**Product:** floor-mounted six-axis robot arm, without its controller

**Who and why**
- Small workshops that weld and handle parts in short runs. They need a light arm that one cell can reuse from job to job.

**Performance**
- Carries 6 kg, tool included, at 1,400 mm from the base's turning axis. The load's centre of gravity may lie 60 mm in front of the tool face and 50 mm aside.
- Joint speeds from base to tool: 148, 148, 150, 222, 222 and 360 degrees a second.
- The base turns ±165° and the forearm rolls ±360°.
- Repeatability 0.05 mm.
- Holds its pose when power fails.

**Fits**
- Tool face to ISO 9409-1-40-4-M6.
- Existing floor plates: four M16 anchors on 275 x 235 mm. Foot no larger than 350 x 300 mm.
- Existing control cabinet on single-phase 220 V. Motors rated 2,600 W together at most. The arm must unplug at its base.

**Limits**
- Mass up to 75 kg.
- Indoors, 5 to 40 °C, with dust and some weld spatter.
- No grease on the work.
- If the base overruns its travel at full speed, only a small spare may be lost.

**Business**
- 300 a year.
- Works cost up to 8,000 dollars.

**Maker**
- A machine builder working in small batches.
- No dies or moulds that 300 a year can't repay.
- Its boring head ends at 100 mm. Larger bores are milled, and hold H7 at best.

The designer's answer:

**What the stretched arm asks**

The hard case is the arm held out level. Six kilograms at the tool face, 1.41 m from the shoulder axis, make 83 N m. With the links themselves I estimate 290 N m, and a load 60 mm further out adds 3.5. The shoulder drive must hold that all day and still accelerate.

I place the shoulder axis 100 mm in front of the base axis and 530 above the floor. The upper arm is 720 long and the forearm 570. The wrist centre then reaches 1,390 mm and the tool face 1,510.

**One-sided joints and an offset wrist**

A fork at each joint would cut the bearing moments, but it adds a second wall and bearing to every link and stops the forearm folding past the upper arm. I carry every joint on one side. The upper arm stands 146 mm aside and the forearm returns to the middle plane. The price is twist in the upper arm. With the hand turned to the far side it is (12.4 x 0.146 + 9.3 x 0.291) x 9.81 = 44 N m, and 3 more with the load 50 mm aside. That is under 1 MPa in a closed tube.

An in-line wrist, driven by nested shafts from the elbow, is slimmer but needs more gears. I put each wrist motor on the link before its joint and set the hand 145 mm to the side. With the hand's own 3.3 kg, that costs 9.3 x 9.81 x 0.145 = 13 N m about the forearm's axis, which its drive can spare.

The cost aim settles the cable layout. Reducers with a large hole through them would let the cables run inside the first three axes, but they cost more. I use solid ones there and lead the cables round outside.

**Six drives**

Repeatability rules out ordinary gearheads at the joints. Axes 1 and 2 get two-stage cycloidal reducers, and the others strain wave units.

- **Axis 1** lifts no weight and only turns inertia, which I estimate at 40 kg m². The peak of 412 N m reaches full speed in about 0.25 s. It has 750 W and 121:1.
- **Axis 2**: 750 W at 121:1 gives 2.39 x 121 x 0.8 = 231 N m, which can't hold the arm. 1,000 W at 153:1 gives 389, which I rate at 385. The motor then turns 3,770 rpm, below its limit of 5,000.
- **Axis 3** holds about 90 N m. 400 W at 120:1 gives 114.
- **Axis 4** sees about 20 N m with the hand bent square, against 34. A belt from 30 to 40 teeth puts its 200 W motor beside the axis and leaves the middle free for cables.
- **Axis 5** sees about 13 N m, against 17. Its 150 W motor is 116 long and can't lie across a wrist of 104, so it lies along the forearm and drives through mitre gears. Their backlash of 0.16 mm at 18.75 radius, divided by 80, is 0.013 mm at the tool face.
- **Axis 6** needs 6 x 9.81 x 0.05 = 2.9 N m, against 7, from 100 W.

The motors add up to 2,600 W. Each has a brake. That of axis 2 holds 3.2 x 153 = 490 N m.

Reducer 4 has no output bearing, so one bought 60 x 90 x 13 crossed roller bearing carries the forearm. Holding 90 N m loads it with 2 x 90 / 0.075 = 2.4 kN. Axis 3's peak of 340 N m makes that 9 kN, to be checked against the supplier's rating.

**Castings, tubes and plates**

Nine pieces are sand-cast in A356: pedestal, turntable, shoulder, head, elbow, wrist, hand and both tubes. Die casting would make thinner walls, but 300 a year don't repay nine dies. A steel pedestal of the same shape would weigh about 36 kg instead of 12, and take the arm past 75 kg.

The upper tube swells from Ø94 to Ø120 with a wall of 4.5, so its middle is 1.7 times as stiff as its ends while the flanges stay at Ø126. At its weakest section, near the root, axis 2's peak gives 900 N m / 31 cm³ = 29 MPa. A356 lasts at about 60 in the T6 temper, which I still have to specify; the notch at the flange is to be worked out. The forearm's bulge has a second job, as its cables coil in there.

The reducer seats in the turntable, Ø116 and Ø130, lie beyond the boring head. They are milled to H7 with a spring pass and gauged in the machine. The shoulder's register gets Ø104.1 over the bought carrier's Ø104, so that the dowel can find its hole; friction under nine M10 screws carries the torque. The peak asks 900 / (9 x 0.031 x 0.15) = 21.5 kN of each, and class 12.9 gives over 40.

The forearm flange, the caps and the motor plates are turned or cut from 6061. Steel goes where threads, seals or crashes load a piece: base ring, input coupling, hollow shaft, bearing clamp, tool flange and stop block in C45. Boxes and brackets are laser-cut and folded. None of these needs its own die.

**The end of the base's travel**

The controller ends the turn at ±165°. At ±166.5° a dog under the turntable meets a buffered pin. The moving arm holds ½ x 40 x 2.58² = about 133 J. The pin is soft Ø16 steel, struck 16 mm above its block, and folds at 14 to 17 kN if it has 330 to 400 MPa. The dog yields only at 22 kN, so pin and block are meant as the spare. But S235 may reach 510 MPa, which makes 16³ / 6 x 510 / 16 = 22 kN too, so the drawing must cap the pin's strength.

**Twelve cables past moving joints**

Each motor has a power and an encoder cable. All twelve leave the box on the foot in one conduit, whose free loop of 900 mm joins a clamp on the pedestal to one on the turntable. At either stop 820 are used.

Six cross the elbow in a second conduit of Ø21.2. The elbow cover passes the upper arm with 23 mm of room, so the conduit can't be pinched there.

Four go on through axis 4 and lie in five turns of 28 mm radius. A full turn either way makes four turns of 35 or six of 23. With half a cable added, the largest needs 37.4 mm of radius, which the tube's narrow ends wouldn't give. A plastic liner keeps the cables off the cast bore.

Motor 6's pair coils again in a cup in the hand, to take up axis 5.

**Building and opening it**

Ring, stop, connection box and lower bracket go on the pedestal before it is anchored, because the box's screws enter from below. Turntable, shoulder, upper tube and head follow, each located by a spigot and a dowel. Motor 3 comes off on its own plate. The elbow's screws lie behind reducer 4, which must come out first. The wrist is built on the bench with motor 5 and joined to the forearm, then the hand goes on. Motor 6 is plugged in through a side cover. Pins and ground flats set the joint zeros.

**Check against the brief**

- **6 kg at 1,400 mm:** met for reach and holding torque; the forearm bearing's rating is still to be checked. The tool face reaches 1,510. Anyone who counts to the wrist centre gets 1,390, which is 10 short. The buyer must say which counts; if it's the wrist, a link grows by 10.
- **Joint speeds:** met by ratio. The motors turn 2,960 to 3,950 rpm. Motors 2 and 4 run above their rated 3,000, so full speed under load is to be tested.
- **Base ±165°, forearm ±360°:** met for the base. The forearm's coil has only 0.2 mm to its liner at one end of the roll, so that is to be tested, as is the life of conduits and coil. Cables of 4.8 mm bend to a radius of 23 there and 19 in the hand, but moving ones usually need 7.5 diameters, or 36. Before release I must find cables rated for less, or widen both coils.
- **Repeatability:** to be tested.
- **Holding without power:** met. Axis 2's brake has 490 N m against about 295, and axis 3's has 1.5 x 120 = 180 against about 95. Axes 4 to 6 have 160, 38 and 16 against 20, 13 and 3.
- **Tool face and anchors:** met in size for anchors, threads, recess, pin hole and outside. The tool flange needs a rim of Ø60 for the notch that sets axis 6's zero, but the standard has 50, and a tool that centres on the outside wouldn't go over 60. So the front 9 mm are turned to Ø50, and the rim stays behind them. The standard's H7 and h8 fits must still be added.
- **Foot:** met, at 311 x 268.
- **220 V, 2,600 W, unplugging at the base:** met, with one connector for power and one for encoders.
- **Mass:** met by estimate, against 75 kg. I specify 60 kg; my link estimates add up to 66, so the first arm gets weighed and the 60 corrected.
- **Dust, spatter and temperature:** to be tested. Both conduits are exposed plastic and need a spatter sleeve, which isn't in the model yet.
- **Grease:** to be tested. Lip seals and O-rings shut the drives.
- **Overrun:** to be tested by a crash, once the pin's strength is capped.
- **300 a year:** met in the choice of processes, none of which needs a die.
- **Cost:** not costed; quotes must show the 8,000 dollars before release. Solid reducers, sand castings and folded sheet serve it.

Some weak spots stay open. Only axis 1 has a mechanical stop. The other axes rely on safety-rated soft limits, which must also keep the hand off the pedestal and upper arm. I have to ask whether the buyer's cabinet has them; if not, these axes need stops. The base's cable loop stands out some 600 mm from the turning axis, and the cell must leave it room. The elbow conduit passes the head by about 1 mm at one point, by estimate, so it and its spatter sleeve need more room there. Axis 2 needs its zero set again whenever the shoulder has been off. The first castings should be sectioned at their thick corners.

design.py (build123d, millimetres) builds the pieces and their assembly, and ends with product, the parts list, where each made piece names the folder of its shop programs. Its other words: bodies: what moves as one, the first standing still; joins: how the copies of a body hold; joints: a tree, each at 0 in the pose drawn; stops: copies that meet at the end of a range; couples: gears, screws, belts and cables; cables: drawn only; order: each copy with the way it comes from, and how far; show: about six seconds of the product at work; stands: false if it is held, hung or bolted down; mounted: what a wall, door or bench holds; yearly: how many are made in a year; spec: the ratings, loads, sizes and flows of such a product; drives: what moves each axis; tools: tool points with their payload; tolerances: datums, sizes and fits that matter, by piece. Part 1 of 4:

FILE: design.py
"""Six-axis arm for 6 kg at 1,400 mm, with bulged tubular links and an offset wrist."""
import math
from functools import cache
from typing import NamedTuple

from build123d import *


X, Y, Z = Vector(1, 0, 0), Vector(0, 1, 0), Vector(0, 0, 1)
PITCH = {2: 0.4, 3: 0.5, 4: 0.7, 5: 0.8, 6: 1, 8: 1.25, 10: 1.5, 12: 1.75, 25: 1.5, 32: 1.5}
TAP_DRILL = {3: 2.5, 4: 3.3, 5: 4.2, 6: 5, 8: 6.8, 10: 8.5, 12: 10.2, 25: 23.5, 32: 30.5}
CLEAR = {2: 2.4, 3: 3.4, 4: 4.5, 5: 5.5, 6: 6.6, 8: 9, 10: 11}
CAP_HEAD = {2: 3.8, 3: 5.5, 4: 7, 5: 8.5, 6: 10, 8: 13, 10: 16}  # ISO 4762
COUNTERBORE = {3: 6, 4: 7.5, 5: 9.5, 6: 10.5, 8: 14}
SINK = {m: m + 0.2 for m in CAP_HEAD}
COUNTERSINK = {4: 9.1}  # ISO 10642
WASHERS = {"Plug seal": (6.2, 10, 1), "Toothed washer": (4.3, 8, 0.5), "Hard washer": (8.4, 15, 1.6)}  # DIN 7603, DIN 6798, ISO 7092: bore, outside, thickness
EDGE = 0.5  # lead-in on every bore and spigot
PLAY, CAP_PLAY = 0.1, 0.3  # off every e8 spigot that stands in an H7 bore; off those of caps
SNUG = 0.02  # off the g6 spigots that centre a gear
PROUD = 0.2  # what a ring or screws must clamp stands so far out of its seat
POINT, JIG_POINT = 140, 118  # carbide drills; those of the drill jig
DRAFT, BLEND = 1.5, 3  # cast walls lean for the sand
SHEET, BEND = 1.5, 1.5  # folded edges are round
DOWEL_D, DOWEL_L, DOWEL_DEEP = 4, 10, 5
DOWEL_TIGHT, DOWEL_SLIP, DOWEL_DRILL = 3.98, 4.02, 3.8
REAM_DEEP, PIN_DRILL_DEEP = DOWEL_DEEP + 0.5, DOWEL_DEEP + 1.2
ZERO_W = 5  # to be mastered, axes 1, 4, 5 and 6 line up two holes or notches for a pin of this size, axes 2 and 3 two slots for a ground flat DIN 59350, 5 x 12, cut 20 and 70 long


def face(origin, normal):
    """A face that a tool or screw comes at: its normal points out of the metal."""
    return Plane(origin, x_dir=Y if abs(normal.X) > 0.9 else X, z_dir=normal)


def polar(r, angle):
    return r * math.cos(math.radians(angle)), r * math.sin(math.radians(angle))


def circle(pcd, count, start=0):
    return [polar(pcd / 2, start + 360 * k / count) for k in range(count)]


def corners(us, vs):
    return [(u, v) for u in us for v in vs]


def rectangle(u, v, r=0):
    return [(u[0], v[0], r), (u[1], v[0], r), (u[1], v[1], r), (u[0], v[1], r)]


def square(side, r=0, at=(0, 0)):
    return rectangle((at[0] - side / 2, at[0] + side / 2), (at[1] - side / 2, at[1] + side / 2), r)


def panel(size, r=0, v=0):
    return rectangle((-size[0] / 2, size[0] / 2), (v - size[1] / 2, v + size[1] / 2), r)


def steps(z, *runs, inside=False, edge=EDGE):
    """Half a stepped shaft or bore as (radius, z), from runs of (diameter, up to z); edges that stand out are chamfered."""
    out, points = -1 if inside else 1, []
    for k, (d, end) in enumerate(runs):
        r, way = d / 2, math.copysign(edge, end - z)
        proud = [d and edge and (not 0 <= n < len(runs) or out * (d - runs[n][0]) > 0) for n in (k - 1, k + 1)]
        points += [(r - out * edge, z), (r, z + way)] if proud[0] else [(r, z)]
        points += [(r, end - way), (r - out * edge, end)] if proud[1] else [(r, end)]
        z = end
    return points


def bulge(start, widest, end):
    """The corner, with its radius, that swells a profile from start to end out to the widest radius."""
    base, half = (start[0] + end[0]) / 2, (end[1] - start[1]) / 2
    apex = base + 1.85 * (widest - base)
    return apex, start[1] + half, round((apex - widest) / (math.hypot(1, (apex - base) / half) - 1), -1)


class Bolts(NamedTuple):
    m: int
    spots: list
    deep: float = 0  # of the thread that takes them


class Round(NamedTuple):
    outside: list
    inside: list = []


class Slot(NamedTuple):
    """A round-ended slot, between the centres of its ends."""
    on: Plane
    start: tuple
    end: tuple
    deep: float
    wide: float = ZERO_W


def rim_slot(on, r, angle, deep, wide=ZERO_W):
    """From a radius out through the rim."""
    return Slot(on, polar(r + wide / 2, angle), polar(r + 2 * wide, angle), deep, wide)


class Plug(NamedTuple):
    """Its cable leaves at the end of its length."""
    long: float
    wide: float
    high: float


class Servo(NamedTuple):
    side: float
    length: float
    flange: float
    notch: float
    pilot: float
    bolts: Bolts
    shaft: float
    shaft_length: float
    key: float
    end_screw: int
    sockets: list  # power with brake, and encoder
    plugs: tuple


class Reducer(NamedTuple):
    """Along z from the output face toward the motor; body, flange and pilot are (diameter, up to z)."""
    output: float
    gap: float
    body: tuple
    flange: tuple
    pilot: tuple
    case_bolts: Bolts
    output_bolts: Bolts
    sunk: bool = False
    cup: float = 0
    hollow: tuple = ()  # the input shaft's outside, bore and end
    dowel: list = []
    o_ring: float = 0  # its bore, in the back of the flange
    race: float = 4  # how much the main bearing's inner race is wider than the output flange


class Gland(NamedTuple):
    m: int
    flats: float
    high: float
    bore: float
    conduit: float = 0


class Bulkhead(NamedTuple):
    """The housing of a heavy-duty connector, and the window that it stands in."""
    flange: tuple
    window: tuple
    bolts: Bolts
    contacts: list


class Flange(NamedTuple):
    """A leg bent up 90 degrees from a pan's base: outline, holes and windows are (along, height)."""
    side: int
    at: float
    outline: list
    holes: list = []
    windows: list = []


class Pan(NamedTuple):
    """Holes are (u, v, diameter), slots (u, v, width, length, angle); bends have the sheet's thickness as their radius."""
    x: tuple
    y: tuple
    flanges: list
    holes: list = []
    thick: float = SHEET


# ---- Axes and links
AXIS2_OUT, AXIS2_HIGH = 100, 530
UPPER_ARM, ARM_SIDE = 720, 146
FOREARM, HAND_SIDE, TOOL_OUT = 570, 145, 120
LEAN, DIP, WRIST_DIP = 11.6, 55.4, 9
ALONG_Y, OUTPUT_FACE = face((0, 0, 0), Y), face((0, 0, 0), -Z)

# ---- Servo motors: standard 80, 60 and 40 mm flanges
PILOT_HIGH, SHOULDER_HIGH = 3, 4
POWER_PLUG, SMALL_PLUG, ENCODER_PLUG = Plug(26, 17, 14), Plug(18, 14, 11), Plug(15, 11, 9)
SOCKET_HIGH, SOCKET_DEEP, PLUG_EAR, PLUG_GRIP, PLUG_M = 2, 3, 5, 4, 2


def sockets(side, way, backs, aside=9, outlets=(Z, Z)):
    """The faces of a motor's two sockets, on one side and so far behind its flange; x is the way that the cable leaves."""
    return [Plane(way * (side / 2 + SOCKET_HIGH) + Z.cross(way) * u - Z * back, x_dir=out, z_dir=way) for u, back, out in zip((aside, -aside), backs, outlets)]


SERVO_80 = Servo(80, 165, 8, 16, 70, Bolts(6, circle(90, 4, 45), 14), 19, 35, 6, 5, sockets(80, X, (118, 148)), (POWER_PLUG, ENCODER_PLUG))
SERVO_3 = Servo(60, 144, 7, 11, 50, Bolts(5, circle(70, 4, 45), 11), 14, 30, 5, 5, sockets(60, X, (104, 130)), (POWER_PLUG, ENCODER_PLUG))
SERVO_4 = SERVO_3._replace(length=116, sockets=sockets(60, Y, (82, 104)))
SERVO_6 = Servo(40, 95, 5, 8, 30, Bolts(4, circle(46, 2, 45)), 8, 25, 3, 3, sockets(40, Y, (65, 81), 0, (X, -X)), (SMALL_PLUG, ENCODER_PLUG))
SERVO_5 = SERVO_6._replace(length=116, sockets=sockets(40, Y, (84, 104), -5, (-Z, -Z)))
CASE_SEAMS, CASE_HOLES = (0.62, 0.82), 0.48  # of the length: the brake's and the encoder's cover, and a pair of small holes in each side

# ---- Reducers: two-stage cycloidal on axes 1 and 2
REDUCER_1 = Reducer(105, 4, (124, 20), (145, 34), (116, 50), Bolts(5, circle(134, 12, 15), 13), Bolts(10, circle(62, 6, 30), 18), True, dowel=[(31, 0)], o_ring=118)
REDUCER_2 = Reducer(104, 4, (124, 28), (159, 42), (130, 56), Bolts(6, circle(146, 12, 15), 13.5), Bolts(10, circle(62, 9, 20), 18), True, dowel=[(31, 0)], o_ring=132)
REDUCER_3 = Reducer(84, 4, (108, 36), (128, 46), (100, 52), Bolts(4, circle(119, 12, 15), 14), Bolts(8, circle(62, 6), 15), cup=80, dowel=[(0, 31)], o_ring=103)
REDUCER_4 = Reducer(52, 3, (72, 32), (90, 42), (66, 52), Bolts(4, circle(82, 8), 12), Bolts(4, circle(38, 8, 22.5), 10), cup=51, hollow=(30, 21, 66), dowel=[(19, 0)], race=0)
REDUCER_5 = Reducer(50, 3, (64, 16), (80, 26), (60, 42), Bolts(3, circle(72, 8, 22.5), 10.5), Bolts(4, circle(38, 6, 30), 10), True, 43, (25, 19, 52), [(19, 0)], 62)
REDUCER_6 = Reducer(44, 3, (54, 28), (72, 34), (), Bolts(3, circle(67, 8, 22.5)), Bolts(3, circle(35, 8, 22.5), 8), cup=36, dowel=[(-17.5, 0)], o_ring=54)
REGISTER = 2  # how deep an output flange stands in its link
SEAT_FIT = "H7"  # the band of a reducer's seat over its drawn size
O_RING, O_GROOVE = 2, (2.7, 1.5)
GEAR_SLEEVE, GEAR_STEM, GEAR_TIP, CARRIER_WALL = 30, 18, {1: 30, 2: 36}, 22
SEAL_80, SEAL_60, SEAL_4 = (GEAR_SLEEVE, SERVO_80.pilot, 8), (25, 52, 7), (65, 80, 8)  # lip seals: shaft, outside, width
SEAL_5, SLEEVE_SEAL, SEAL_6 = (16, SERVO_5.pilot, 7), (17, 23, 3), (15, SERVO_6.pilot, 5)
# Grease goes in on the motor's side of reducers 1 and 2, and comes out through the middle of the carrier. Reducer 5 shares the mitre gears' grease; 4 and 6 are greased for life
GREASE, PLUG_SPOT = Bolts(6, [(0, 0)], 10), 12  # takes a grease nipple
CONDUIT_D, LOOP_D, LOOP_BORE = 28.5, 21.2, 17  # divisible corrugated conduit: size 23 on axis 1, for bends of 70 in motion, and size 17 on axis 3, for bends of 50
GLAND, MOTOR_GLAND, GLAND_THREAD = Gland(32, 36, 28, 21), Gland(25, 29, 26, 13), 8  # EN 62444 cable glands; the plugs pass their holes
LOOP_FITTING, LOOP_GRIP = Gland(25, 29, 28, LOOP_BORE, LOOP_D), 8
HOLDER, HOLDER_T, HOLDER_REACH, HOLDER_THREAD = 38, 20, 21, Bolts(4, [(-11, 0), (11, 0)], 6)  # its split clamp

# ---- Pedestal
FOOT_X, FOOT_W, FOOT_R, FOOT_TOP = (-133, 178), 268, 20, 24
PAD, PAD_HIGH, FOOT_DRAFT = 56, 3, 1.1
ANCHOR_D, ANCHORS = 18, corners((-116, 159), (-117.5, 117.5))  # for M16 anchors
WINDOW_X, WINDOW, WINDOW_R = -12, 100, 15
BLOCK, BLOCK_R, BLOCK_Z, DECK = 222, 14, 305, 349
SLOT_L, SLOT_H, SLOT_Z, SLOT_FLOOR = 136, 13, 327, 72
UPRIGHT_FRONT, UPRIGHT_OUT, WEB, RETURN_W, RETURN_T = -88, 91, 20, 42, 15
WAIST_X, WAIST_Z, WAIST_R = -23, (154, 261), 32
HEEL, HAUNCH = (93, 38), (78, 287)
UPRIGHT_R, ROOT_R = 5, 4
DECK_FACE, SOLE = face((0, 0, DECK), Z), face((0, 0, PAD_HIGH), -Z)
DECK_BORE = 96
EYES = Bolts(12, corners((-92, 92), (-92, 92)), 20)  # for eyes to lift the bare pedestal; the whole robot is slung round shoulder and cheek, with its arm folded
RING_BOLTS_R = 83
RING_BOLTS = Bolts(8, circle(2 * RING_BOLTS_R, 12, 15), 18.5)
RING_D, RING_T, RING_HUB, RING_SPIGOT, RING_SEAT = 186, 6, 138, 5, 15
RING = Round(steps(-RING_SPIGOT, (DECK_BORE - PLAY, 0), (RING_D, RING_T), (RING_HUB, RING_SEAT + REGISTER)),
             steps(-RING_SPIGOT, (25, RING_SEAT), (REDUCER_1.output, RING_SEAT + REGISTER), inside=True))
RING_SPOTS = [at for at in RING_BOLTS.spots if at[0] > -80]
ZERO_1 = [polar(RING_BOLTS_R, 60)]

# ---- Stop of axis 1: the turntable's dog meets the buffer at 166.5 degrees each way. A crash folds the soft pin, which is then changed with its block
STOP_T, STOP_HIGH, STOP_W = 15, 21, 24
STOP_NOSE, STOP_STEP, STOP_BACK, STOP_HALF = -109, -99, -71, 31
STOP_BOLTS = RING_BOLTS._replace(spots=[at for at in RING_BOLTS.spots if at not in RING_SPOTS])
STOP_SIDE = [(STOP_BACK, STOP_HALF, 4), (-90, STOP_HALF, 4), (STOP_STEP + 1, STOP_W / 2, 6), (STOP_NOSE, STOP_W / 2, 3)]
STOP = STOP_SIDE + [(x, -y, r) for x, y, r in STOP_SIDE[::-1]]
NOTCH_BACK, NOTCH_HALF, NOTCH_R = STOP_BACK + 0.5, STOP_HALF + PLAY / 2, 4  # the block stands on the deck, keyed in a notch of the ring
STOP_AT, STOP_PIN_D, STOP_PIN_L, BUFFER_D, STOP_ANGLE = (-86, 0), 16, 36, 20, 166.5
STOP_PIN_FIT = 0.04  # u6 in a reamed hole
STOP_PIN = Round(steps(0, (STOP_PIN_D + STOP_PIN_FIT, STOP_PIN_L)))
DOG_X, DOG_W, DOG_HIGH, DOG_ROOT = (74.5, 91.5), 20, 8, 2  # its outer end is milled with the spacer's flat

# ---- Connection box, its hatch and the battery board
BOX_X, BOX_L, BOX_W, BOX_H = 49, 129, 130, 142
BUSH_D, BUSH_RIM, BUSH_LONG, BOX_BUSH_Z = 35, 40, 6, 49
BOX_BOLTS = Bolts(5, corners((118, 146), (-36, 36)))
GRIP_X, GRIP_SINK = 90, 7.5  # the conduit's clamp in the box
GRIP_BOLT = Bolts(HOLDER_THREAD.m, [(GRIP_X + v, u) for u, v in HOLDER_THREAD.spots])
EARTH_STUD, STUD_L, LUG_T, LUG_L, LUG_BARREL = Bolts(5, [(150, -14)]), 10, 0.8, 16, 5
CLINCH_HOLE, CLINCH_BODY, STANDOFF_D, STANDOFF_L = {4: 5.4, 5: 6.4}, {4: 7.9, 5: 8.7}, 4.2, 8
POWER_HAN = Bulkhead((113, 43), (86, 35), Bolts(4, corners((-51.5, 51.5), (-16, 16))), corners(range(-27, 28, 6), range(-9, 10, 6)))  # size 16 B: two double modules fill its four places
ENCODER_HAN = Bulkhead((80, 43), (52, 35), Bolts(4, corners((-35, 35), (-16, 16))), corners([3 * k - 13.5 for k in range(10)], range(-10, 11, 5)))  # size 6 B: two single modules
HAN_Y, HAN_SIDE, HAN_T, HAN_IN = 38, 50, 4, 18  # the first on the back, the second so far along the far side
HATCH_Y, HATCH, HATCH_CUT = -24, (114, 70), (84, 60)
HATCH_BOLTS = Bolts(4, corners((-50, 50), (-24, 24)))
BOARD, BOARD_T = (80, 56), 1.6
BOARD_BOLTS = Bolts(3, corners((-35, 35), (-23, 23)))
BOARD_PLUG, CELL_Y = (0, -21), 15
CELL_PEGS, CELL_PEG = [(-23.25, CELL_Y + 6), (23.25, CELL_Y - 6)], 2.6  # of the AA holder
BOX_MID, BOX_BACK, BOX_WALLS = FOOT_TOP + BOX_H / 2, BOX_X + BOX_L, BOX_L - SHEET


def leg(a, b, high, wider=(0, 0), root=SHEET + BEND):
    """A square leg from a to b; above its bend it may be wider at each end, to close a corner."""
    neck = root + 2
    left = [(a, root), (a, neck), (a - wider[0], neck)] if wider[0] else [(a, root)]
    right = [(b + wider[1], neck), (b, neck), (b, root)] if wider[1] else [(b, root)]
    return [*left, (a - wider[0], high), (b + wider[1], high), *right]


OVER, BETWEEN = SHEET + BEND, BEND - 0.2  # a leg laps over its neighbour's edge, or stands between two
HALF_H, HALF_W = BOX_H / 2 - OVER, BOX_W / 2 - OVER
BOX_FLOOR_HOLES = [(y, x - BOX_X, d) for bolts, d in ((BOX_BOLTS, CLINCH_HOLE[BOX_BOLTS.m]), (GRIP_BOLT, CLEAR[GRIP_BOLT.m]), (EARTH_STUD, EARTH_STUD.m)) for x, y in bolts.spots]
BOX_LEG = [(SHEET - BOX_W / 2, OVER), (SHEET - BOX_W / 2, BOX_WALLS, 2), *leg(0, HALF_W, BOX_WALLS, (0, BETWEEN))[2:]]
BOX = Pan((-HALF_H, HALF_H), (SHEET - BOX_W / 2, HALF_W), [  # its base is the front wall, x up; the far side comes with the back
    Flange(90, BOX_W / 2, leg(-HALF_H, HALF_H, BOX_WALLS, (OVER, OVER))),
    Flange(0, BOX_H / 2, BOX_LEG),
    Flange(180, BOX_H / 2, [(-u, *rest) for u, *rest in BOX_LEG[::-1]], BOX_FLOOR_HOLES)],
    [(BOX_BUSH_Z - BOX_MID, 0, BUSH_D)])
BACK_NUTS = [(u, y + v) for y, bolts in ((HAN_Y, POWER_HAN.bolts), (HATCH_Y, HATCH_BOLTS)) for u, v in bolts.spots]  # x up
BACK_H = (BOX_H - SHEET) / 2  # it covers half of each edge, and leaves a corner for the weld
BACK_SIDE = Flange(90, BOX_W / 2, leg(-BACK_H, BACK_H, BOX_L - SHEET / 2), [(u, HAN_SIDE + v, CLINCH_HOLE[ENCODER_HAN.bolts.m]) for u, v in ENCODER_HAN.bolts.spots], [panel(ENCODER_HAN.window, 3, HAN_SIDE)])
BACK = Pan((-BACK_H, BACK_H), ((SHEET - BOX_W) / 2, HALF_W), [BACK_SIDE], [(*at, CLINCH_HOLE[POWER_HAN.bolts.m]) for at in BACK_NUTS])
HATCH_HOLES = [(*at, d) for bolts, d in ((HATCH_BOLTS, CLEAR[HATCH_BOLTS.m]), (BOARD_BOLTS, STANDOFF_D)) for at in bolts.spots]

# ---- Cable brackets
BRACKET_W, BRACKET_H, BRACKET_L, BRACKET_TOP, BRACKET_TAB, BRACKET_T = 52, 36, 44, 15, 17, 3
BRACKET_X, BRACKET_Z = (95, 122), (DECK, 400)  # on the pedestal, on the turntable
BRACKET_SPAN, TAB_HOLE, WEB_HOLE = (-11, 11), 10, 11
CHEEK_BOLTS = Bolts(4, [(17, 15), (17, 26)])  # up and out, in the far cheek
BRACKET_BEND = 2 * BRACKET_T
CHEEK_FROM, BRACKET_HALF = BRACKET_BEND + 1, BRACKET_W / 2 - BRACKET_BEND
BRACKET_CHEEK = [(CHEEK_FROM, BRACKET_BEND), (CHEEK_FROM, BRACKET_L), (CHEEK_FROM + 3, BRACKET_L), (BRACKET_H, BRACKET_TOP), (BRACKET_H, BRACKET_BEND)]
BRACKET_SIDES = [Flange(90, BRACKET_W / 2, [(-u, v) for u, v in BRACKET_CHEEK[::-1]]),
                 Flange(270, BRACKET_W / 2, BRACKET_CHEEK, [(*at, CLINCH_HOLE[CHEEK_BOLTS.m]) for at in CHEEK_BOLTS.spots])]
BRACKET_FOOT = Flange(180, 0, leg(1 - BRACKET_HALF, BRACKET_HALF - 1, BRACKET_TAB, root=BRACKET_BEND))
LOWER_BRACKET = Pan((BRACKET_BEND, BRACKET_H), (-BRACKET_HALF, BRACKET_HALF), [BRACKET_FOOT, *BRACKET_SIDES], thick=BRACKET_T)  # its base is the web, x up
UPPER_BRACKET = LOWER_BRACKET._replace(x=(BRACKET_T, BRACKET_H), flanges=BRACKET_SIDES, holes=[(WEB_HOLE, y, CLEAR[4]) for y in BRACKET_SPAN])
TAB_FACE, TAB_SPOTS = face((BRACKET_T, 0, 0), X), corners(BRACKET_SPAN, [TAB_HOLE])
TAB_BOLTS = Bolts(4, corners([BRACKET_X[0] + TAB_HOLE], BRACKET_SPAN), 9)
HOLDER_AT, HOLDER_AIM, SHELF_ROOT = (70, 86), 55, (8, 34)  # each bracket carries its clamp on an arm: out, aside, and the conduit's way
SHELVES = (BRACKET_H, 1)  # the outer face of each arm's shelf: the lower clamp hangs under it, the upper one stands on it


def on_shelf(across, along):
    return tuple(Vector(HOLDER_AT) + Vector(along, -across).rotate(Axis.Z, HOLDER_AIM))[:2]


SHELF = [(SHELF_ROOT[0], BRACKET_BEND), (SHELF_ROOT[0], 2 * BRACKET_BEND), *[(*map(round, on_shelf(way * HOLDER / 2, HOLDER_T / 2)), 4) for way in (-1, 1)],
         (SHELF_ROOT[1], 2 * BRACKET_BEND), (SHELF_ROOT[1], BRACKET_BEND)]
SHELF_HOLES = [(*on_shelf(*at), CLEAR[HOLDER_THREAD.m]) for at in HOLDER_THREAD.spots]
LOWER_SHELF = Pan((CHEEK_FROM + 2, SHELVES[0] - BRACKET_BEND), SHELF_ROOT, [Flange(0, SHELVES[0], SHELF, SHELF_HOLES)],  # its base lies on the cheek, x up
                [(*at, CLEAR[CHEEK_BOLTS.m]) for at in CHEEK_BOLTS.spots], BRACKET_T)
UPPER_SHELF = LOWER_SHELF._replace(x=(SHELVES[1] + BRACKET_BEND, 25), flanges=[Flange(180, -SHELVES[1], *[[(-u, *rest) for u, *rest in points[::-1]] for points in (SHELF, SHELF_HOLES)])])

# ---- Turntable: z from its underside
TABLE_Z = 388
DISC_D, DISC_H, BOSS_D, BOSS_H, TABLE_R = 188, 18, 150, 39, 7
MOTOR_PAD, PAD1_H, PAD2_Y = 82, 73, -10
CHEEK_D, CHEEK_Z, CHEEK_BACK, CHEEK_FRONT, CHEEK_SLOPE = 172, AXIS2_HIGH - TABLE_Z, 80, 30, 12
CHEEK_SOLE, CHEEK_TOE, CHEEK_HEEL, CHEEK_R = 10, (-62, -124), 10, 4
BOSS2_D, BOSS2_Y = 116, 14
RIBS, RIB_T, RIB_Y, RIB_SWEEP = ((-91, 12), (-114, 52)), 8, 15, 28  # x and the foot of each; the long one sweeps out into the disc
CARRIER1_Z, CARRIER2_Y = DECK + RING_SEAT - TABLE_Z, CHEEK_BACK + REDUCER_2.body[1]
UNDERSIDE, PAD1 = face((0, 0, 0), -Z), face((0, 0, PAD1_H), Z)
CHEEK_FACE, PAD2 = face((-AXIS2_OUT, CHEEK_BACK, CHEEK_Z), Y), face((-AXIS2_OUT, PAD2_Y, CHEEK_Z), -Y)
SEAT_1 = [(REDUCER_1.flange[0] + 1, CARRIER1_Z + REDUCER_1.flange[1]), (REDUCER_1.pilot[0], CARRIER1_Z + REDUCER_1.pilot[1] + 2), (SERVO_80.pilot, PAD1_H)]
SEAT_2 = [(REDUCER_2.flange[0] + 1, REDUCER_2.flange[1] - REDUCER_2.body[1]), (REDUCER_2.pilot[0], REDUCER_2.pilot[1] - REDUCER_2.body[1] + 2), (SERVO_80.pilot, CHEEK_BACK - PAD2_Y)]
MOTOR_SEAT, MOTOR_SPOT = [(SERVO_80.pilot, SHOULDER_HIGH)], (116, 6)  # each pad is spot-faced through its bore, whose seal comes out on the motor's side
PORT_X, PORT_W, PORT_OUT, PORT_TOP, PORT_RISE = -20, 16, 47, 56, 30  # the boss of axis 1's grease port
GREASE_PORTS = [face((PORT_X, 3.5 - PORT_OUT, PORT_TOP - 6.5), -Y).rotated((-PORT_RISE, 0, 0)),  # both lean, to let the gun on
                face((1 - AXIS2_OUT - MOTOR_PAD / 2, 5.5, CHEEK_Z), -X).rotated((0, 0, CHEEK_SLOPE))]
GREASE_DRILLS = (23, 10)
KEY_HOLE, KEY_HOLE_AT, KEY_HOLE_DEEP = 12, [polar(RING_BOLTS_R, 255)], DISC_H + 4  # lets a key down to the ring's screws
RIM_HOLES, RIM_HOLE = [Plane((*polar(DISC_D / 2, a), 6), z_dir=(*polar(1, a), 0)) for a in (255 + 7.5 * k for k in range(5))], (3, 2.5)
ZERO_2 = Slot(CHEEK_FACE, (0, 1 - SEAT_2[0][0] / 2), (0, -CHEEK_D / 2 - ZERO_W), 12)  # right through the rim, so that the flat lies between two flanks
SPACER_FLAT, SPACER_W, SPACER_Z, SPACER_WALL = 91, 48, (2, 28), 18
SPACER_FACE, SPACER_L = face((SPACER_FLAT, 0, 0), X), BRACKET_X[1] - SPACER_FLAT
SPACER_BOLTS = Bolts(4, corners(BRACKET_SPAN, [7]), 9)
WEB_BOLTS = Bolts(4, corners(BRACKET_SPAN, [BRACKET_Z[1] + WEB_HOLE - TABLE_Z]), 10)

# ---- Shoulder, upper arm and head: z along the arm
SHOULDER_R, SKIRT_D, SKIRT_Y, RELIEF_D, RELIEF_Y = 73, 136, 82, 176, 102
SOCKET_Z, ARM_FLANGE, ARM_FLANGE_T, ARM_SPIGOT, SPIGOT_L = 110, 126, 9, 94, 5
SOCKET_ROOT, SOCKET_CORE, SOCKET_BLEND = 120, 88, 20
SHOULDER_WALL, CAP_Y, CAP_D, CAP_T, CAP_BORE = 12, 200, 98, 4, 80
SKIRT_FACE, CAP_FACE, SOCKET_FACE = face((0, SKIRT_Y, 0), -Y), face((0, CAP_Y, 0), Y), face((0, ARM_SIDE, SOCKET_Z), Z)
CARRIER_SEAT = [(REDUCER_2.body[0] + 2, CARRIER2_Y - REGISTER - SKIRT_Y), (REDUCER_2.output + PLAY, CARRIER2_Y - SKIRT_Y)]  # the bought carrier's play lies in the register, so that the dowel goes in with it
CAP_SEAT = [(CAP_BORE, CAP_Y - CARRIER2_Y - SHOULDER_WALL)]
ARM_SEAT = [(ARM_SPIGOT, SPIGOT_L + 1)]
WASHER_D, WASHER_BORE, WASHER_T = CAP_BORE - 1, 40, 3  # spreads the carrier screws' load on the casting
WASHER_SUNK = 2.5  # its seat is milled at least so deep into the cored web
CAP_BOLTS = Bolts(4, circle(90, 6), 8)
ARM_BOLTS, ARM_DOWEL = Bolts(5, circle(115, 12, 15), 13.5), [(-55, 0)]  # as far out as their heads allow, for the driver to pass the bulge
PORT_HOLE, ZERO_ARM = 16, Slot(SKIRT_FACE, (0, 99), (0, RELIEF_D / 2 - ZERO_W), 8)
CAP = Round(steps(-3, (CAP_BORE - CAP_PLAY, 0), (CAP_D, CAP_T))[:-2] + [(CAP_D / 2, CAP_T, 2), (CAP_D / 2 - 3, CAP_T)], steps(-3, (GLAND.m, CAP_T), inside=True, edge=0))
HEAD_Z, HEAD_D, HEAD_Y, HEAD_ROUND = -116, 136, (108, 174), 18
ARM_TUBE_L, ARM_END, ARM_BULGE, TUBE_WALL = UPPER_ARM + HEAD_Z - SOCKET_Z, 94, 120, 4.5
NECK = [(HEAD_Z, 83, 209, 63, 2), (-102, 83, 209, 63, 2), (-86, 89, 203, 63, 2.2), (-68, 102, 191, 64, 2.7), (-46, 109, 180, 65, 3.5), (-24, 110, 174, 66, 4),
        (-4, 111, 170, 67, 4)]  # it runs out into the barrel; z, y from, y to, half width, fullness
NECK_ROOM = [(HEAD_Z - 1, 102, 190, 44, 2), (-101, 102, 190, 44, 2), (-88, 99, 192, 51, 2.2), (-78, 106, 186, 52, 2.4), (-69, 116, 177, 46, 2.6)]
OUTPUT3_Y, MOTOR3_Y = HEAD_Y[0] - REDUCER_3.body[1], 172
HEAD_FACE, MOTOR3_FACE, NECK_FACE = face((0, HEAD_Y[0] + PROUD, 0), -Y), face((0, MOTOR3_Y, 0), Y), face((0, ARM_SIDE, HEAD_Z), -Z)
SEAT_3 = [(REDUCER_3.flange[0] + 1, REDUCER_3.flange[1] - REDUCER_3.body[1] - PROUD), (REDUCER_3.pilot[0], 20)]
HEAD_ROOM_D, HEAD_ROOM_Y = 94, 152
PLATE3_D, PLATE3_T, PLATE3_BORE, PLATE3_IN, PLATE3_SEAL = 104, 6, 82, 10, -5  # motor 3 comes out on this plate with its wave generator
PLATE3_FACE, PLATE3_SEAT = MOTOR3_FACE.offset(-PLATE3_T), [(PLATE3_BORE, MOTOR3_Y - PLATE3_T - HEAD_ROOM_Y + 1)]
PLATE3_BOLTS, PLATE3_GROOVE = Bolts(4, circle(93, 6, 30), 7.5), PLATE3_BORE - 2 * O_GROOVE[1]
PLATE3 = Round(steps(-PLATE3_IN, (PLATE3_BORE - SNUG, 0), (PLATE3_D, PLATE3_T)), steps(-PLATE3_IN, (SEAL_60[1], PLATE3_T - SHOULDER_HIGH), (SERVO_3.pilot, PLATE3_T), inside=True))
OUTLET_FACE, OUTLET_SPAN, OUTLET_PAD, GLAND_SPOT, GLAND_DEEP = face((60, ARM_SIDE, -85), X), 36, 40, 35, 21  # a pad on the back of the neck
OUTLETS = [face(OUTLET_FACE.origin + Y * side * OUTLET_SPAN / 2, X) for side in (-1, 1)]  # for motor 3's gland, and for the conduit to the elbow
GREASE_3 = [face(Y * 142 + out * (HEAD_D / 2 - 1.5), out) for out in (X, Z)]  # inlet and outlet
HEAD_TOP, ZERO3_R = face(Z * HEAD_D / 2, Z), 65.5
ZERO_3 = Slot(HEAD_TOP, (0, HEAD_Y[0] + 20), (0, HEAD_Y[0] - ZERO_W), HEAD_D / 2 - ZERO3_R)
GREASE3_DEEP = (HEAD_D - HEAD_ROOM_D) / 2 + 2
CLAMP_D, CLAMP_T = 2 * ZERO3_R - 1, 7  # the mastering flat passes over it
CLAMP_RING = Round(steps(0, (CLAMP_D, CLAMP_T))[:-2] + [(CLAMP_D / 2, CLAMP_T, 1.5), (CLAMP_D / 2 - 3, CLAMP_T)], steps(0, (REDUCER_3.body[0] + 0.2, CLAMP_T), inside=True))
WAVE3_Z = (REDUCER_3.body[1], REDUCER_3.body[1] + 14)
WAVE_Z = {3: WAVE3_Z, 4: (32, 44), 5: (22, 33), 6: (23, 33)}
COUPLING_L = MOTOR3_Y - SHOULDER_HIGH - OUTPUT3_Y - WAVE3_Z[1]
COUPLING = Round(steps(0, (SEAL_60[0], COUPLING_L)), steps(0, (SERVO_3.shaft, COUPLING_L), inside=True))
KEY_PROUD, KEYWAY_PROUD = 0.4, 0.46  # of the key's width, DIN 6885


def tube_inside(start, widest, end, land):
    """The cored bore of an arm tube: straight under both ends, and following the bulge between them."""
    a, b = (start[2], start[1] + land), (end[2], end[1] - land)
    return [start[:2], (start[0], a[1] - 8, 6), (*a, 6), bulge(a, widest, b), (*b, 6), (end[0], b[1] + 8, 6), end[:2]]


ARM_ROOTS = (ARM_END / 2, ARM_FLANGE_T), (ARM_END / 2, ARM_TUBE_L - ARM_FLANGE_T)
ARM_TUBE = Round([*steps(-SPIGOT_L, (ARM_SPIGOT - PLAY, 0), (ARM_FLANGE, ARM_FLANGE_T)), (*ARM_ROOTS[0], ROOT_R), bulge(ARM_ROOTS[0], ARM_BULGE / 2, ARM_ROOTS[1]),
                  (*ARM_ROOTS[1], ROOT_R), *steps(ARM_ROOTS[1][1], (ARM_FLANGE, ARM_TUBE_L), (ARM_SPIGOT - PLAY, ARM_TUBE_L + SPIGOT_L))],
                 tube_inside((41, -SPIGOT_L, 44), ARM_BULGE / 2 - TUBE_WALL, (41, ARM_TUBE_L + SPIGOT_L, 44), 32))

# ---- Elbow and forearm: z along the forearm, x up
ELBOW_D, ELBOW_Z, ELBOW_STEP, ELBOW_NOSE = 122, (-19, 58), 45, 106
SIDE_D, SIDE_WALL, SIDE_SPOT = 100, 12, WASHERS["Hard washer"][1] + 0.5
SIDE_HOLES, SIDE_HOLE = [Plane(way * SIDE_D / 2 + Y * 59, z_dir=way) for way in (X.rotate(Axis.Y, -a) for a in (25, 35))], (3, 4)
ZERO_LUG_W, ZERO_LUG_Y, ZERO_LUG_Z = 16, (62, 73), 69  # with the arm stretched, axis 3 at 90 degrees, this lug's slot is in line and level with the head's
ZERO_ELBOW = Slot(face(Z * ZERO_LUG_Z, Z), (0, ZERO_LUG_Y[0] - 3), (0, ZERO_LUG_Y[1] + ZERO_W), ZERO_LUG_Z - ZERO3_R)
COVER, COVER_Z, COVER_PAD = 130, (-187, 40), (34, 36)
COVER_IN = 60  # its inner side passes the upper arm with 23 of room, so the conduit of 21.2 can't be pinched
LOOP_Y = (COVER_IN + ARM_SIDE - ARM_FLANGE / 2) / 2
COVER_BOLTS, COVER_SLOT = Bolts(4, corners((-10, 10), (-12, 28)), 8), 9
TIE_SLOTS, TIE_SLOT = corners((-10, 10), [32]), (4, 14)
OUTPUT4_Z, BEARING_4, BEARING_Z = 40, (60, 90, 13), 43  # one crossed roller bearing RB 6013 carries the forearm, on a g5 shaft in an H7 seat, with both rings clamped
BEARING_TOP, PINCH, ELBOW_END = BEARING_Z + BEARING_4[2], 0.03, 65  # the shaft ends so far short of the inner ring's face
BEARING_SHIM = (BEARING_4[0] + PLAY, 64.5, 0.5)  # ring and seat are measured, and the shim between ring and shoulder is picked in steps of 0.01 to give that pinch
ELBOW_BACK, ELBOW_FRONT = face((0, 0, ELBOW_Z[0]), -Z), face((0, 0, ELBOW_Z[1]), Z)
SIDE_FACE, SIDE_SEAT = face((0, OUTPUT3_Y + REGISTER, 0), Y), face((0, OUTPUT3_Y - SIDE_WALL, 0), -Y)
COVER_FACES = [face((way * (COVER / 2 - SHEET), 0, 0), X * way) for way in (1, -1)]
SEAT_4 = [(REDUCER_4.flange[0] + 2, OUTPUT4_Z - REDUCER_4.body[1] - ELBOW_Z[0]), (REDUCER_4.body[0], 64)]
SHAFT_SEAT = [(BEARING_4[1], ELBOW_Z[1] - BEARING_Z), (BEARING_4[1] - 8, ELBOW_Z[1] - BEARING_Z + 2)]
BEARING_BOLTS, CAP4_FACE = Bolts(3, circle(97, 12, 15), 9.5), face(Z * ELBOW_END, Z)
BEARING_CAP = Round(steps(BEARING_TOP, (BEARING_4[1] - PLAY, ELBOW_Z[1] + PROUD), (ELBOW_NOSE, ELBOW_END)),
                    steps(BEARING_TOP, (SEAL_4[1] - 2, ELBOW_END - SEAL_4[2]), (SEAL_4[1], ELBOW_END), inside=True, edge=0.3))
CABLE_WAY, CLAMP_SPIGOT = 19, 28
BEARING_CLAMP = Round(steps(OUTPUT4_Z - REGISTER, (BEARING_4[0] + 6, BEARING_Z), (CLAMP_SPIGOT - SNUG, BEARING_Z + REGISTER)),
                      steps(OUTPUT4_Z - REGISTER, (REDUCER_4.output, OUTPUT4_Z), (CABLE_WAY, BEARING_Z + REGISTER), inside=True))
BELT_PITCH, BELT_TEETH, BELT_W, BELT_T = 3, 65, 9, 1.3  # HTD 195-3M
PULLEY_TEETH, PULLEY_RIM, PULLEY_HUB, PULLEY_W, PULLEY_Z = (30, 40), 32, 8, 13, -43  # the motor's and the driven one
PULLEY_D = [teeth * BELT_PITCH / math.pi - 0.76 for teeth in PULLEY_TEETH]
BELT_RUN, BELT_RISE = (BELT_TEETH - sum(PULLEY_TEETH) / 2) * BELT_PITCH / 2, (PULLEY_D[1] - PULLEY_D[0]) / 2
BELT_CENTRES = (BELT_RUN + math.sqrt(BELT_RUN ** 2 - 2 * BELT_RISE ** 2)) / 2
PULLEY_BOLTS, PULLEY_WEB = Bolts(3, circle(25.5, 6), 8), OUTPUT4_Z - REDUCER_4.hollow[2] - PULLEY_Z - PULLEY_HUB  # into the end of the reducer's shaft
MOTOR4_WAY = -45
MOTOR4_AT = polar(BELT_CENTRES, MOTOR4_WAY)
MOTOR4_BOLTS = Bolts(5, [(MOTOR4_AT[0] + u, MOTOR4_AT[1] + v) for u, v in SERVO_3.bolts.spots if u > 0 or v < 0])  # the cables pass where a fourth would stand
PLATE4_Z, PLATE4_T, PLATE4_HALF, PLATE4_BACK, PLATE4_SLOT, TENSION = -56, 6, 62, 54, 12, 3  # its slot lets it off the cables
JOINER_AT, JOINER_SIZE, JOINER_REACH, JOINER_PITCH = (-14, 36), (34, 24, 20), 16, (11, 9)  # the harness's connector on that plate
SHELL_D, SHELL_R, SHELL_SWIVEL = 25, LOOP_Y - JOINER_AT[1] - JOINER_SIZE[1] / 2, 32  # its backshell turns the cables along the cover, up and back, and grips the conduit
SHELL_ROOT, SHELL_WAY = face((0, -JOINER_SIZE[1] / 2, JOINER_REACH), -Y), X.rotate(Axis.Y, -SHELL_SWIVEL)
SHELL_END = Plane(SHELL_ROOT.origin + (SHELL_WAY - Y) * SHELL_R, x_dir=Y, z_dir=SHELL_WAY)
JOINER_BOLTS = Bolts(4, [(0, -6), (0, 6)], 7)
POSTS, POST_L = Bolts(5, circle(109, 4, 45)[:3], 10), ELBOW_Z[0] - SHEET - PLATE4_Z - PLATE4_T
POST = Round(steps(0, (12, POST_L)), [(CLEAR[POSTS.m] / 2, 0), (CLEAR[POSTS.m] / 2, POST_L)])
PLATE4_BAY = (22, 15)  # the corner of that slot, where the clip's angle passes
PLATE4 = [(PLATE4_HALF, PLATE4_BACK, 10), (-PLATE4_BACK, PLATE4_BACK, 10), (-PLATE4_BACK, PLATE4_BAY[1], 3), (*PLATE4_BAY, 2), (PLATE4_BAY[0], 5, 5), (5, -PLATE4_SLOT, 10),
          (-PLATE4_BACK, -PLATE4_SLOT, 3), (-PLATE4_BACK, -PLATE4_HALF, 10), (PLATE4_HALF, -PLATE4_HALF, 3)]
GUARD_SIDE, GUARD_HOLE = 49, 46
GUARD = [(PLATE4_HALF, GUARD_SIDE, 3), (-PLATE4_HALF, GUARD_SIDE, 3), (-PLATE4_HALF, -PLATE4_HALF, 3), (PLATE4_HALF, -PLATE4_HALF, 3)]
GUARD_HOLES = [(0, 0, GUARD_HOLE), *[(u, v, CLEAR[POSTS.m]) for u, v in POSTS.spots]]
COLLAR_Z, COLLAR_D, COLLAR_SPIGOT, FOREARM_SPIGOT, COLLAR_IN = (80, 94), 104, 80, 72, 3
SHAFT_FLANGE, SHAFT_FLOOR, COLLAR_FLOOR = 100, BEARING_Z + 6, COLLAR_Z[0] + 3
COLLAR_BOLTS, COLLAR_DOWEL, RADIAL_M, RADIAL_COUNT = Bolts(4, circle(93, 12, 15)), [polar(46.5, 7.5)], 4, 12
ROOT_SPOTS = circle(63, 12, 15)  # screws through the flange's floor draw the tube's end down on it
ROOT_DOWEL, ROOT_BOLTS = ROOT_SPOTS[:1], Bolts(4, ROOT_SPOTS[1:], 12)
RADIAL_Z = sum(COLLAR_Z) / 2
RADIAL_FACES = [Plane((*polar(COLLAR_D / 2, a), RADIAL_Z), x_dir=Z, z_dir=(*polar(1, a), 0)) for a in range(0, 360, 360 // RADIAL_COUNT)]
SHAFT_START, SHAFT_NECK, SHAFT_TOP = BEARING_Z + PINCH, ELBOW_END + 1, face(Z * COLLAR_Z[0], Z)
HOLLOW_SHAFT = Round(steps(SHAFT_START, (BEARING_4[0] - 0.01, BEARING_TOP + BEARING_SHIM[2]), (SEAL_4[0], SHAFT_NECK), (SHAFT_FLANGE, COLLAR_Z[0])),
                     steps(SHAFT_START, (CLAMP_SPIGOT, BEARING_Z + REGISTER + 0.5), (CABLE_WAY, SHAFT_FLOOR), (47, COLLAR_Z[0] - COLLAR_IN - 4.5), (72, COLLAR_Z[0] - COLLAR_IN - 0.5),
                           (COLLAR_SPIGOT, COLLAR_Z[0]), inside=True))
ZERO_4 = [rim_slot(CAP4_FACE, 47, 180, 5), rim_slot(SHAFT_TOP, 47, 180, COLLAR_Z[0] - SHAFT_NECK + 0.5)]
COLLAR = Round(steps(COLLAR_Z[0] - COLLAR_IN, (COLLAR_SPIGOT - PLAY, COLLAR_Z[0]), (COLLAR_D, COLLAR_Z[1])),
               steps(COLLAR_Z[0] - COLLAR_IN, (52, COLLAR_FLOOR), (FOREARM_SPIGOT, COLLAR_Z[1]), inside=True))
WRIST_Z, WRIST_D, WRIST_FLANGE_T, WRIST_SPIGOT = -70, 104, 8, 80
FOREARM_ENDS, FOREARM_BULGE, FOREARM_END = (76, 80), 98, FOREARM + WRIST_Z
FOREARM_ROOTS = (FOREARM_ENDS[0] / 2, COLLAR_Z[1] + PROUD), (FOREARM_ENDS[1] / 2, FOREARM_END - WRIST_FLANGE_T)
FOREARM_FROM, SPIGOT_WALL = COLLAR_FLOOR, 9

FOREARM_TUBE = Round([*steps(FOREARM_FROM, (FOREARM_SPIGOT - PLAY, COLLAR_Z[1]))[:2], (FOREARM_SPIGOT / 2 - PLAY / 2, FOREARM_ROOTS[0][1]), FOREARM_ROOTS[0],
                      bulge(FOREARM_ROOTS[0], FOREARM_BULGE / 2, FOREARM_ROOTS[1]), (*FOREARM_ROOTS[1], ROOT_R),
                      *steps(FOREARM_ROOTS[1][1], (WRIST_D, FOREARM_END), (WRIST_SPIGOT - PLAY, FOREARM_END + SPIGOT_L))],
                     tube_inside((FOREARM_SPIGOT / 2 - SPIGOT_WALL, FOREARM_FROM, 34.5), FOREARM_BULGE / 2 - TUBE_WALL, (35.5, FOREARM_END + SPIGOT_L, 37), 32))
WRIST_BOLTS, WRIST_DOWEL = Bolts(4, circle(95, 8, 22.5), 10.5), [(-46, 0)]
COVER_HALF, COVER_WIDE = COVER / 2 - OVER, COVER / 2 + COVER_IN
COVER_SLOTS = [(z, COVER / 2 + y, CLEAR[COVER_BOLTS.m], COVER_SLOT, 0) for y, z in COVER_BOLTS.spots]
COVER_NOTCH = SIDE_D / 2 + 2
ELBOW_COVER = Pan((COVER_Z[0] + OVER, COVER_Z[1]), (SHEET - COVER / 2, COVER_HALF), [  # its base is the outer side, x along the forearm
    Flange(90, COVER / 2, leg(-COVER_Z[1], -COVER_Z[0] - OVER, COVER_WIDE - SHEET, (0, OVER)), [(-s[0], *s[1:]) for s in COVER_SLOTS]),
    Flange(180, -COVER_Z[0], leg(-COVER_HALF, COVER / 2 - OVER, COVER_WIDE - OVER, (BETWEEN, BEND)))],
    [(z, x, *TIE_SLOT, 90) for x, z in TIE_SLOTS])
BAY_X, BAY_Z, BAY_SLANT = (-30, 24), -101, COVER_NOTCH * math.sqrt(2)  # round the backshell; open toward the front, so that the cover slides off the harness
COVER_OPENING = [(COVER_Z[1], COVER_NOTCH), (COVER_NOTCH - BAY_SLANT, COVER_NOTCH, 10), (BAY_X[1] - BAY_SLANT, BAY_X[1], 10), (BAY_Z, BAY_X[1], 13), (BAY_Z, BAY_X[0], 25),
                 (-BAY_X[0] - BAY_SLANT, BAY_X[0], 10), (COVER_NOTCH - BAY_SLANT, -COVER_NOTCH, 10), (COVER_Z[1], -COVER_NOTCH)]
COVER_INSIDE = [(COVER_Z[0], OVER), (COVER_Z[0], COVER), (COVER_Z[1], COVER), *[(z, COVER / 2 + x, *r) for z, x, *r in COVER_OPENING], (COVER_Z[1], OVER)]
COVER_FLOOR = Pan(COVER_Z, (OVER - COVER_IN, COVER / 2), [Flange(270, COVER_IN, COVER_INSIDE)],  # its base is the underside; its leg stands toward the upper arm
    [(z, y, CLEAR[COVER_BOLTS.m], COVER_SLOT, 0) for y, z in COVER_BOLTS.spots])
SHIELD_Y, SHIELD_Z, SHIELD_FOOT = PLATE4_BACK + BEND + SHEET, PLATE4_Z + PLATE4_T + SHEET, 24  # it lies under the cover's bay and shuts it against fingers
SHIELD_HIGH, SHIELD_SLOT, SHIELD_SLOT_END = SHIELD_Z - BAY_Z + 3, (9.5, 41), 5  # its slot slides over the backshell
SHIELD_LEG = [(BAY_X[0], BEND + SHEET), (BAY_X[0], SHIELD_SLOT[0], 1), *[(SHIELD_SLOT_END, high, 12) for high in SHIELD_SLOT], (BAY_X[0], SHIELD_SLOT[1], 2),
              *[(x, SHIELD_HIGH, 3) for x in BAY_X], (BAY_X[1], BEND + SHEET)]
BAY_SHIELD = Pan(BAY_X, (-PLATE4_BACK, -SHIELD_FOOT), [Flange(270, SHIELD_Y, SHIELD_LEG)],  # its base lies on the front of motor plate 4, under the connector's screws
                 [(JOINER_AT[0] + u, v - JOINER_AT[1], CLEAR[JOINER_BOLTS.m]) for u, v in JOINER_BOLTS.spots])
SLEEVE_COLLAR, SLEEVE_FIT = 2, 0.04  # s6 in an H7 bore


def sleeve(reducer, d, bore, length, nose=0):
    """Lines a hollow reducer for the cables; its neck is pressed into the output flange, which also keeps the grease in."""
    neck = reducer.hollow[1]
    runs = [(d, 0)] * (nose > 0) + [(neck + 5, SLEEVE_COLLAR), (neck + SLEEVE_FIT, reducer.output_bolts.deep + 1), (d, length)]
    return Round(steps(-nose, *runs, edge=0.3), steps(-nose, (bore, length), inside=True, edge=0.4))


SLEEVE4_Z, SLEEVE4_BORE = (PULLEY_Z + PULLEY_HUB - 0.5, SHAFT_FLOOR + 2), 16  # its ends keep the cables off pulley, clamp and shaft
SLEEVE_4 = sleeve(REDUCER_4, CABLE_WAY - 1, SLEEVE4_BORE, OUTPUT4_Z - SLEEVE4_Z[0], SLEEVE4_Z[1] - OUTPUT4_Z)
SLEEVE_BUSH_L, SLEEVE_BUSH_T = 10, 1  # a nylon bush with a round lip in each end
SLEEVE_5 = sleeve(REDUCER_5, SLEEVE_SEAL[0], 14, 74)

# ---- Wrist: from the wrist centre, z along the forearm, y along axis 5
BARREL_D, BARREL_Y, OUTPUT5_Y, WRIST_BLEND = 96, 56, 72, 6
MITRE, LID5_AT, LID5_D, LID5_T = 48, 16, 114, 5
LID5_BORE, LID5_IN, LID5_ANGLES = 84, 7.7, (130, 180, 230)
LID5_RING, LID5_ROOT, LID5_GROOVES = 1.5, 81.5, [(-2.7, -0.7), (-6.7, -3.6)]  # an O-ring's groove, and one that three set screws stand in
LID5_SET = -sum(LID5_GROOVES[1]) / 2
MITRE_WAY = Vector(0, -math.cos(math.radians(MITRE)), math.sin(math.radians(MITRE)))
WRIST_FACE, BARREL_FACE, MITRE_FACE = face((0, 0, WRIST_Z), -Z), face((0, BARREL_Y, 0), Y), face(MITRE_WAY * LID5_AT, MITRE_WAY)
PLATE5_Z, PLATE5_D, PLATE5_T, PLATE5_IN = -39, 76, 6, SEAL_5[2]
# The mitre gears run in grease in two crossing bores, shut by the seals of pinion and sleeve and by O-rings at plate and reducer. Motor 6's cables go round outside, under the cover
GEAR_BORE, GEAR_FLOOR, WHEEL_TOE, SLEEVE_WAY = 41, 12.8, (35, 15), 17.5
CABLE_Y, CABLE_HOLE, CABLE_DEEP = -30.5, 14, 29
WRIST_SEAT = [(WRIST_SPIGOT, SPIGOT_L + 1), (PLATE5_D, PLATE5_Z - WRIST_Z), (GEAR_BORE, -GEAR_FLOOR - WRIST_Z)]
SEAT_5 = [(REDUCER_5.flange[0] + 1, REDUCER_5.flange[1] - REDUCER_5.body[1]), (REDUCER_5.pilot[0], 28), (GEAR_BORE, BARREL_Y - WHEEL_TOE[1])]
WHEEL_FLOOR, SLEEVE_SEAT = face(Y * GEAR_FLOOR, Y), [(SLEEVE_SEAL[1], SLEEVE_SEAL[2] + 0.3)]
SLEEVE_DEEP, GREASE_5, GREASE5_DEEP = 36, GREASE._replace(spots=[(13, -22), (-13, 22)], deep=7), 12  # one port by each gear
PLATE5_BOLTS, LID5_BOLTS = Bolts(3, circle(68, 4, 45), 7), Bolts(3, [(0, 0)], (LID5_D - LID5_BORE) / 2 + 1.5)
LID5_FACES = [Plane(MITRE_FACE.from_local_coords((*polar(LID5_D / 2, a), -LID5_SET)), z_dir=X.rotate(Axis((0, 0, 0), MITRE_WAY), a)) for a in LID5_ANGLES]
LID5_SEAT = [(LID5_BORE, 8)]
PLATE5 = Round(steps(0, (PLATE5_D - CAP_PLAY, PLATE5_T), (GEAR_BORE - SNUG, PLATE5_T + PLATE5_IN)), steps(0, (SERVO_5.pilot, PLATE5_T + PLATE5_IN), inside=True))
PLATE5_SEAL, PLATE5_GROOVE = PLATE5_T + PLATE5_IN / 2, GEAR_BORE - 2 * O_GROOVE[1]
PLATE5_NOTCH = rim_slot(OUTPUT_FACE, -CABLE_Y - CABLE_HOLE / 2, 90, PLATE5_T + 0.5, 16)
WRIST_COVER = Round(steps(-LID5_IN, (LID5_BORE - PLAY, 0), (LID5_D, LID5_T), edge=0.4)[:-2] + [(LID5_D / 2, LID5_T, 4), (LID5_D / 2 - 5, LID5_T)])
LID5_RECESS = [(LID5_BORE - 7, LID5_IN + 2)]
MODULE, MITRE_TEETH, FACE_WIDTH, BACKLASH = 1.25, 30, 6, 0.16
SHIM = 0.5  # each gear's thrust goes through a shim to a shoulder; the shims are picked in steps of 0.05 to set the mesh
WHEEL_HUB, WHEEL_SET, WHEEL_KEY = (32, 29), 25, 3  # diameter and back face; its set screw and key
WHEEL_STEP, PINION_STEP = OUTPUT5_Y - REDUCER_5.hollow[2] - SHIM, PLATE5_T - PLATE5_Z - SERVO_5.shaft_length - 1
PINION_HUB, PINION_WEB = (SEAL_5[0], PLATE5_T - PLATE5_Z - SHOULDER_HIGH - SHIM), 3

# ---- Hand: from the wrist centre, z along axis 6
HAND, HAND_CHAMFER, HAND_CROWN, HAND_Z = 88, 10, -15, 66
HUB_D, HUB_Y, HUB_WALL, MOUND_BLEND = 90, (57.5, 66), 8, 5
MOUND = [(64, 41, 41, 0), (80, 41, 43, 0), (94, 41.5, 50, 1), (104, 42, 56, 2), (112, 42, 57, 2)]  # y, half width, half length, middle
HAND_BORE, HAND_ROOM, HAND_WAY, HUB_HOLE = 78, 77, 50, 16
GUIDE_Y, GUIDE_D, GUIDE_STEP, GUIDE_FLOOR, GUIDE_HIGH, GUIDE_WALL = OUTPUT5_Y + HUB_WALL, 61, 7, 8.5, 32, 2  # the cup in which motor 6's cables coil for axis 5
GUIDE_BOLTS, GUIDE_GRIP = Bolts(3, circle(38, 2, 60)), 3
CLIP_R, CLIP_Z, CLIP, CLIP_PINCH = 22, 37, (8, 10), 0.3  # its two clips grip them before their plugs
GUIDE = Round([(HAND_WAY / 2 - 1, 0), (HAND_WAY / 2 - 0.5, 0.5), (HAND_WAY / 2 - 0.5, GUIDE_STEP), (GUIDE_D / 2, GUIDE_STEP), (GUIDE_D / 2, GUIDE_HIGH)],
              [(HUB_HOLE / 2, 0), (HUB_HOLE / 2, GUIDE_FLOOR, 7), (GUIDE_D / 2 - GUIDE_WALL, GUIDE_FLOOR, 2), (GUIDE_D / 2 - GUIDE_WALL, GUIDE_HIGH)])
HAND_LID_Y, HAND_LID_D, HAND_LID_T = HAND_SIDE + HAND / 2 - 1, 68, 3
HUB_FACE, HAND_LID_FACE, HAND_FACE = face((0, HUB_Y[0], 0), -Y), face((0, HAND_LID_Y, 0), Y), face((0, HAND_SIDE, HAND_Z), Z)
HUB_SEAT = [(REDUCER_5.body[0] + 2, OUTPUT5_Y - REGISTER - HUB_Y[0]), (REDUCER_5.output, OUTPUT5_Y - HUB_Y[0]), (HUB_HOLE, OUTPUT5_Y + HUB_WALL + 1 - HUB_Y[0])]
HAND_LID_SEAT, HAND_SEAT = [(HAND_WAY, HAND_LID_Y - OUTPUT5_Y - HUB_WALL)], [(HAND_BORE, 14)]
HAND_LID_BOLTS, PLATE6_BOLTS = Bolts(3, circle(60, 4, 45), 6.5), Bolts(5, corners((-33, 33), (-33, 33)), 15)
PLATE6_DOWEL = [(-38, 22)]
ZERO_5 = [rim_slot(BARREL_FACE, 42, 180, 8), rim_slot(HUB_FACE, 42, 180, 6)]
HAND_LID = Round(steps(-2, (HAND_WAY - CAP_PLAY, 0), (HAND_LID_D, HAND_LID_T)))
PLATE6_T, PLATE6_IN = 12 - PROUD, 3
PLATE6_RECESS = REDUCER_6.flange[1] - REDUCER_6.body[1] - PROUD
OUTPUT6_Z, MOTOR6_Z = HAND_Z + PLATE6_T + PROUD + REDUCER_6.body[1], HAND_Z - PLATE6_IN
HAND_OUTLINE = [p for a in range(0, 360, 90) for v in (HAND_CHAMFER - HAND / 2, HAND / 2 - HAND_CHAMFER) for p in [tuple(Vector(HAND / 2, v).rotate(Axis.Z, a))[:2]]]
NOSE_D, NOSE_FLANGE, NOSE_T, NOSE_L = 60, 76, 5, REDUCER_6.body[1] - REDUCER_6.gap
NOSE = Round(steps(0, (NOSE_FLANGE, NOSE_T), (NOSE_D, NOSE_L)), steps(0, (REDUCER_6.body[0] + 0.1, NOSE_L), inside=True))
NOSE_NOTCHES, NOSE_NOTCH = circle(NOSE_D, 12), (4, 3)
TOOL_D, TOOL_T, TOOL_RECESS = 50, TOOL_OUT - OUTPUT6_Z, (25, 6)  # ISO 9409-1-40-4-M6
TOOL_RIM = (60, 5)  # diameter, up to z: behind the tool's seat, it takes the notch for axis 6's zero
TOOL_BOLTS, TOOL_PIN = Bolts(6, circle(40, 4, 45), 8), (6, [(20, 0)], 7)
TOOL_FLANGE = Round(steps(-REGISTER, TOOL_RIM, (TOOL_D, TOOL_T)),
                    steps(-REGISTER, (REDUCER_6.output, 0), (8, TOOL_T - TOOL_RECESS[1]), (TOOL_RECESS[0], TOOL_T), inside=True, edge=0.3))
TOOL_FACE, NOSE_FACE = face(Z * TOOL_T, Z), face(Z * NOSE_L, Z)
ZERO_6 = [rim_slot(NOSE_FACE, 28, 135, 8), rim_slot(OUTPUT_FACE.offset(REGISTER), 28, -135, 8)]

# ---- Cables: for each motor a power cable with the brake's pair, and an encoder cable
CABLE_D = {1: (7, 4), 2: (7, 4), 3: (6, 4), 4: (6, 4), 5: (4.8, 4), 6: (4.8, 4)}

# Through axis 4 the four cables of the wrist are gripped by two rubber-lined clips DIN 3016, one on motor plate 4 and one behind motor 5. Between them they coil in a liner
P_CLIP_BORE, P_CLIP_W, P_CLIP_BAND, P_CLIP_T, P_CLIP_SEAT, P_CLIP_ARM = 10.6, 11, 9, 1, 7.5, 13.5  # as squeezed; its tab lies so far aside, its screw so far out
P_CLIP_BOLT, P_CLIP_LAND = Bolts(4, [(0, 0)]), 7
P_CLIP_TAB = face((P_CLIP_ARM, P_CLIP_SEAT, 0), -Y)
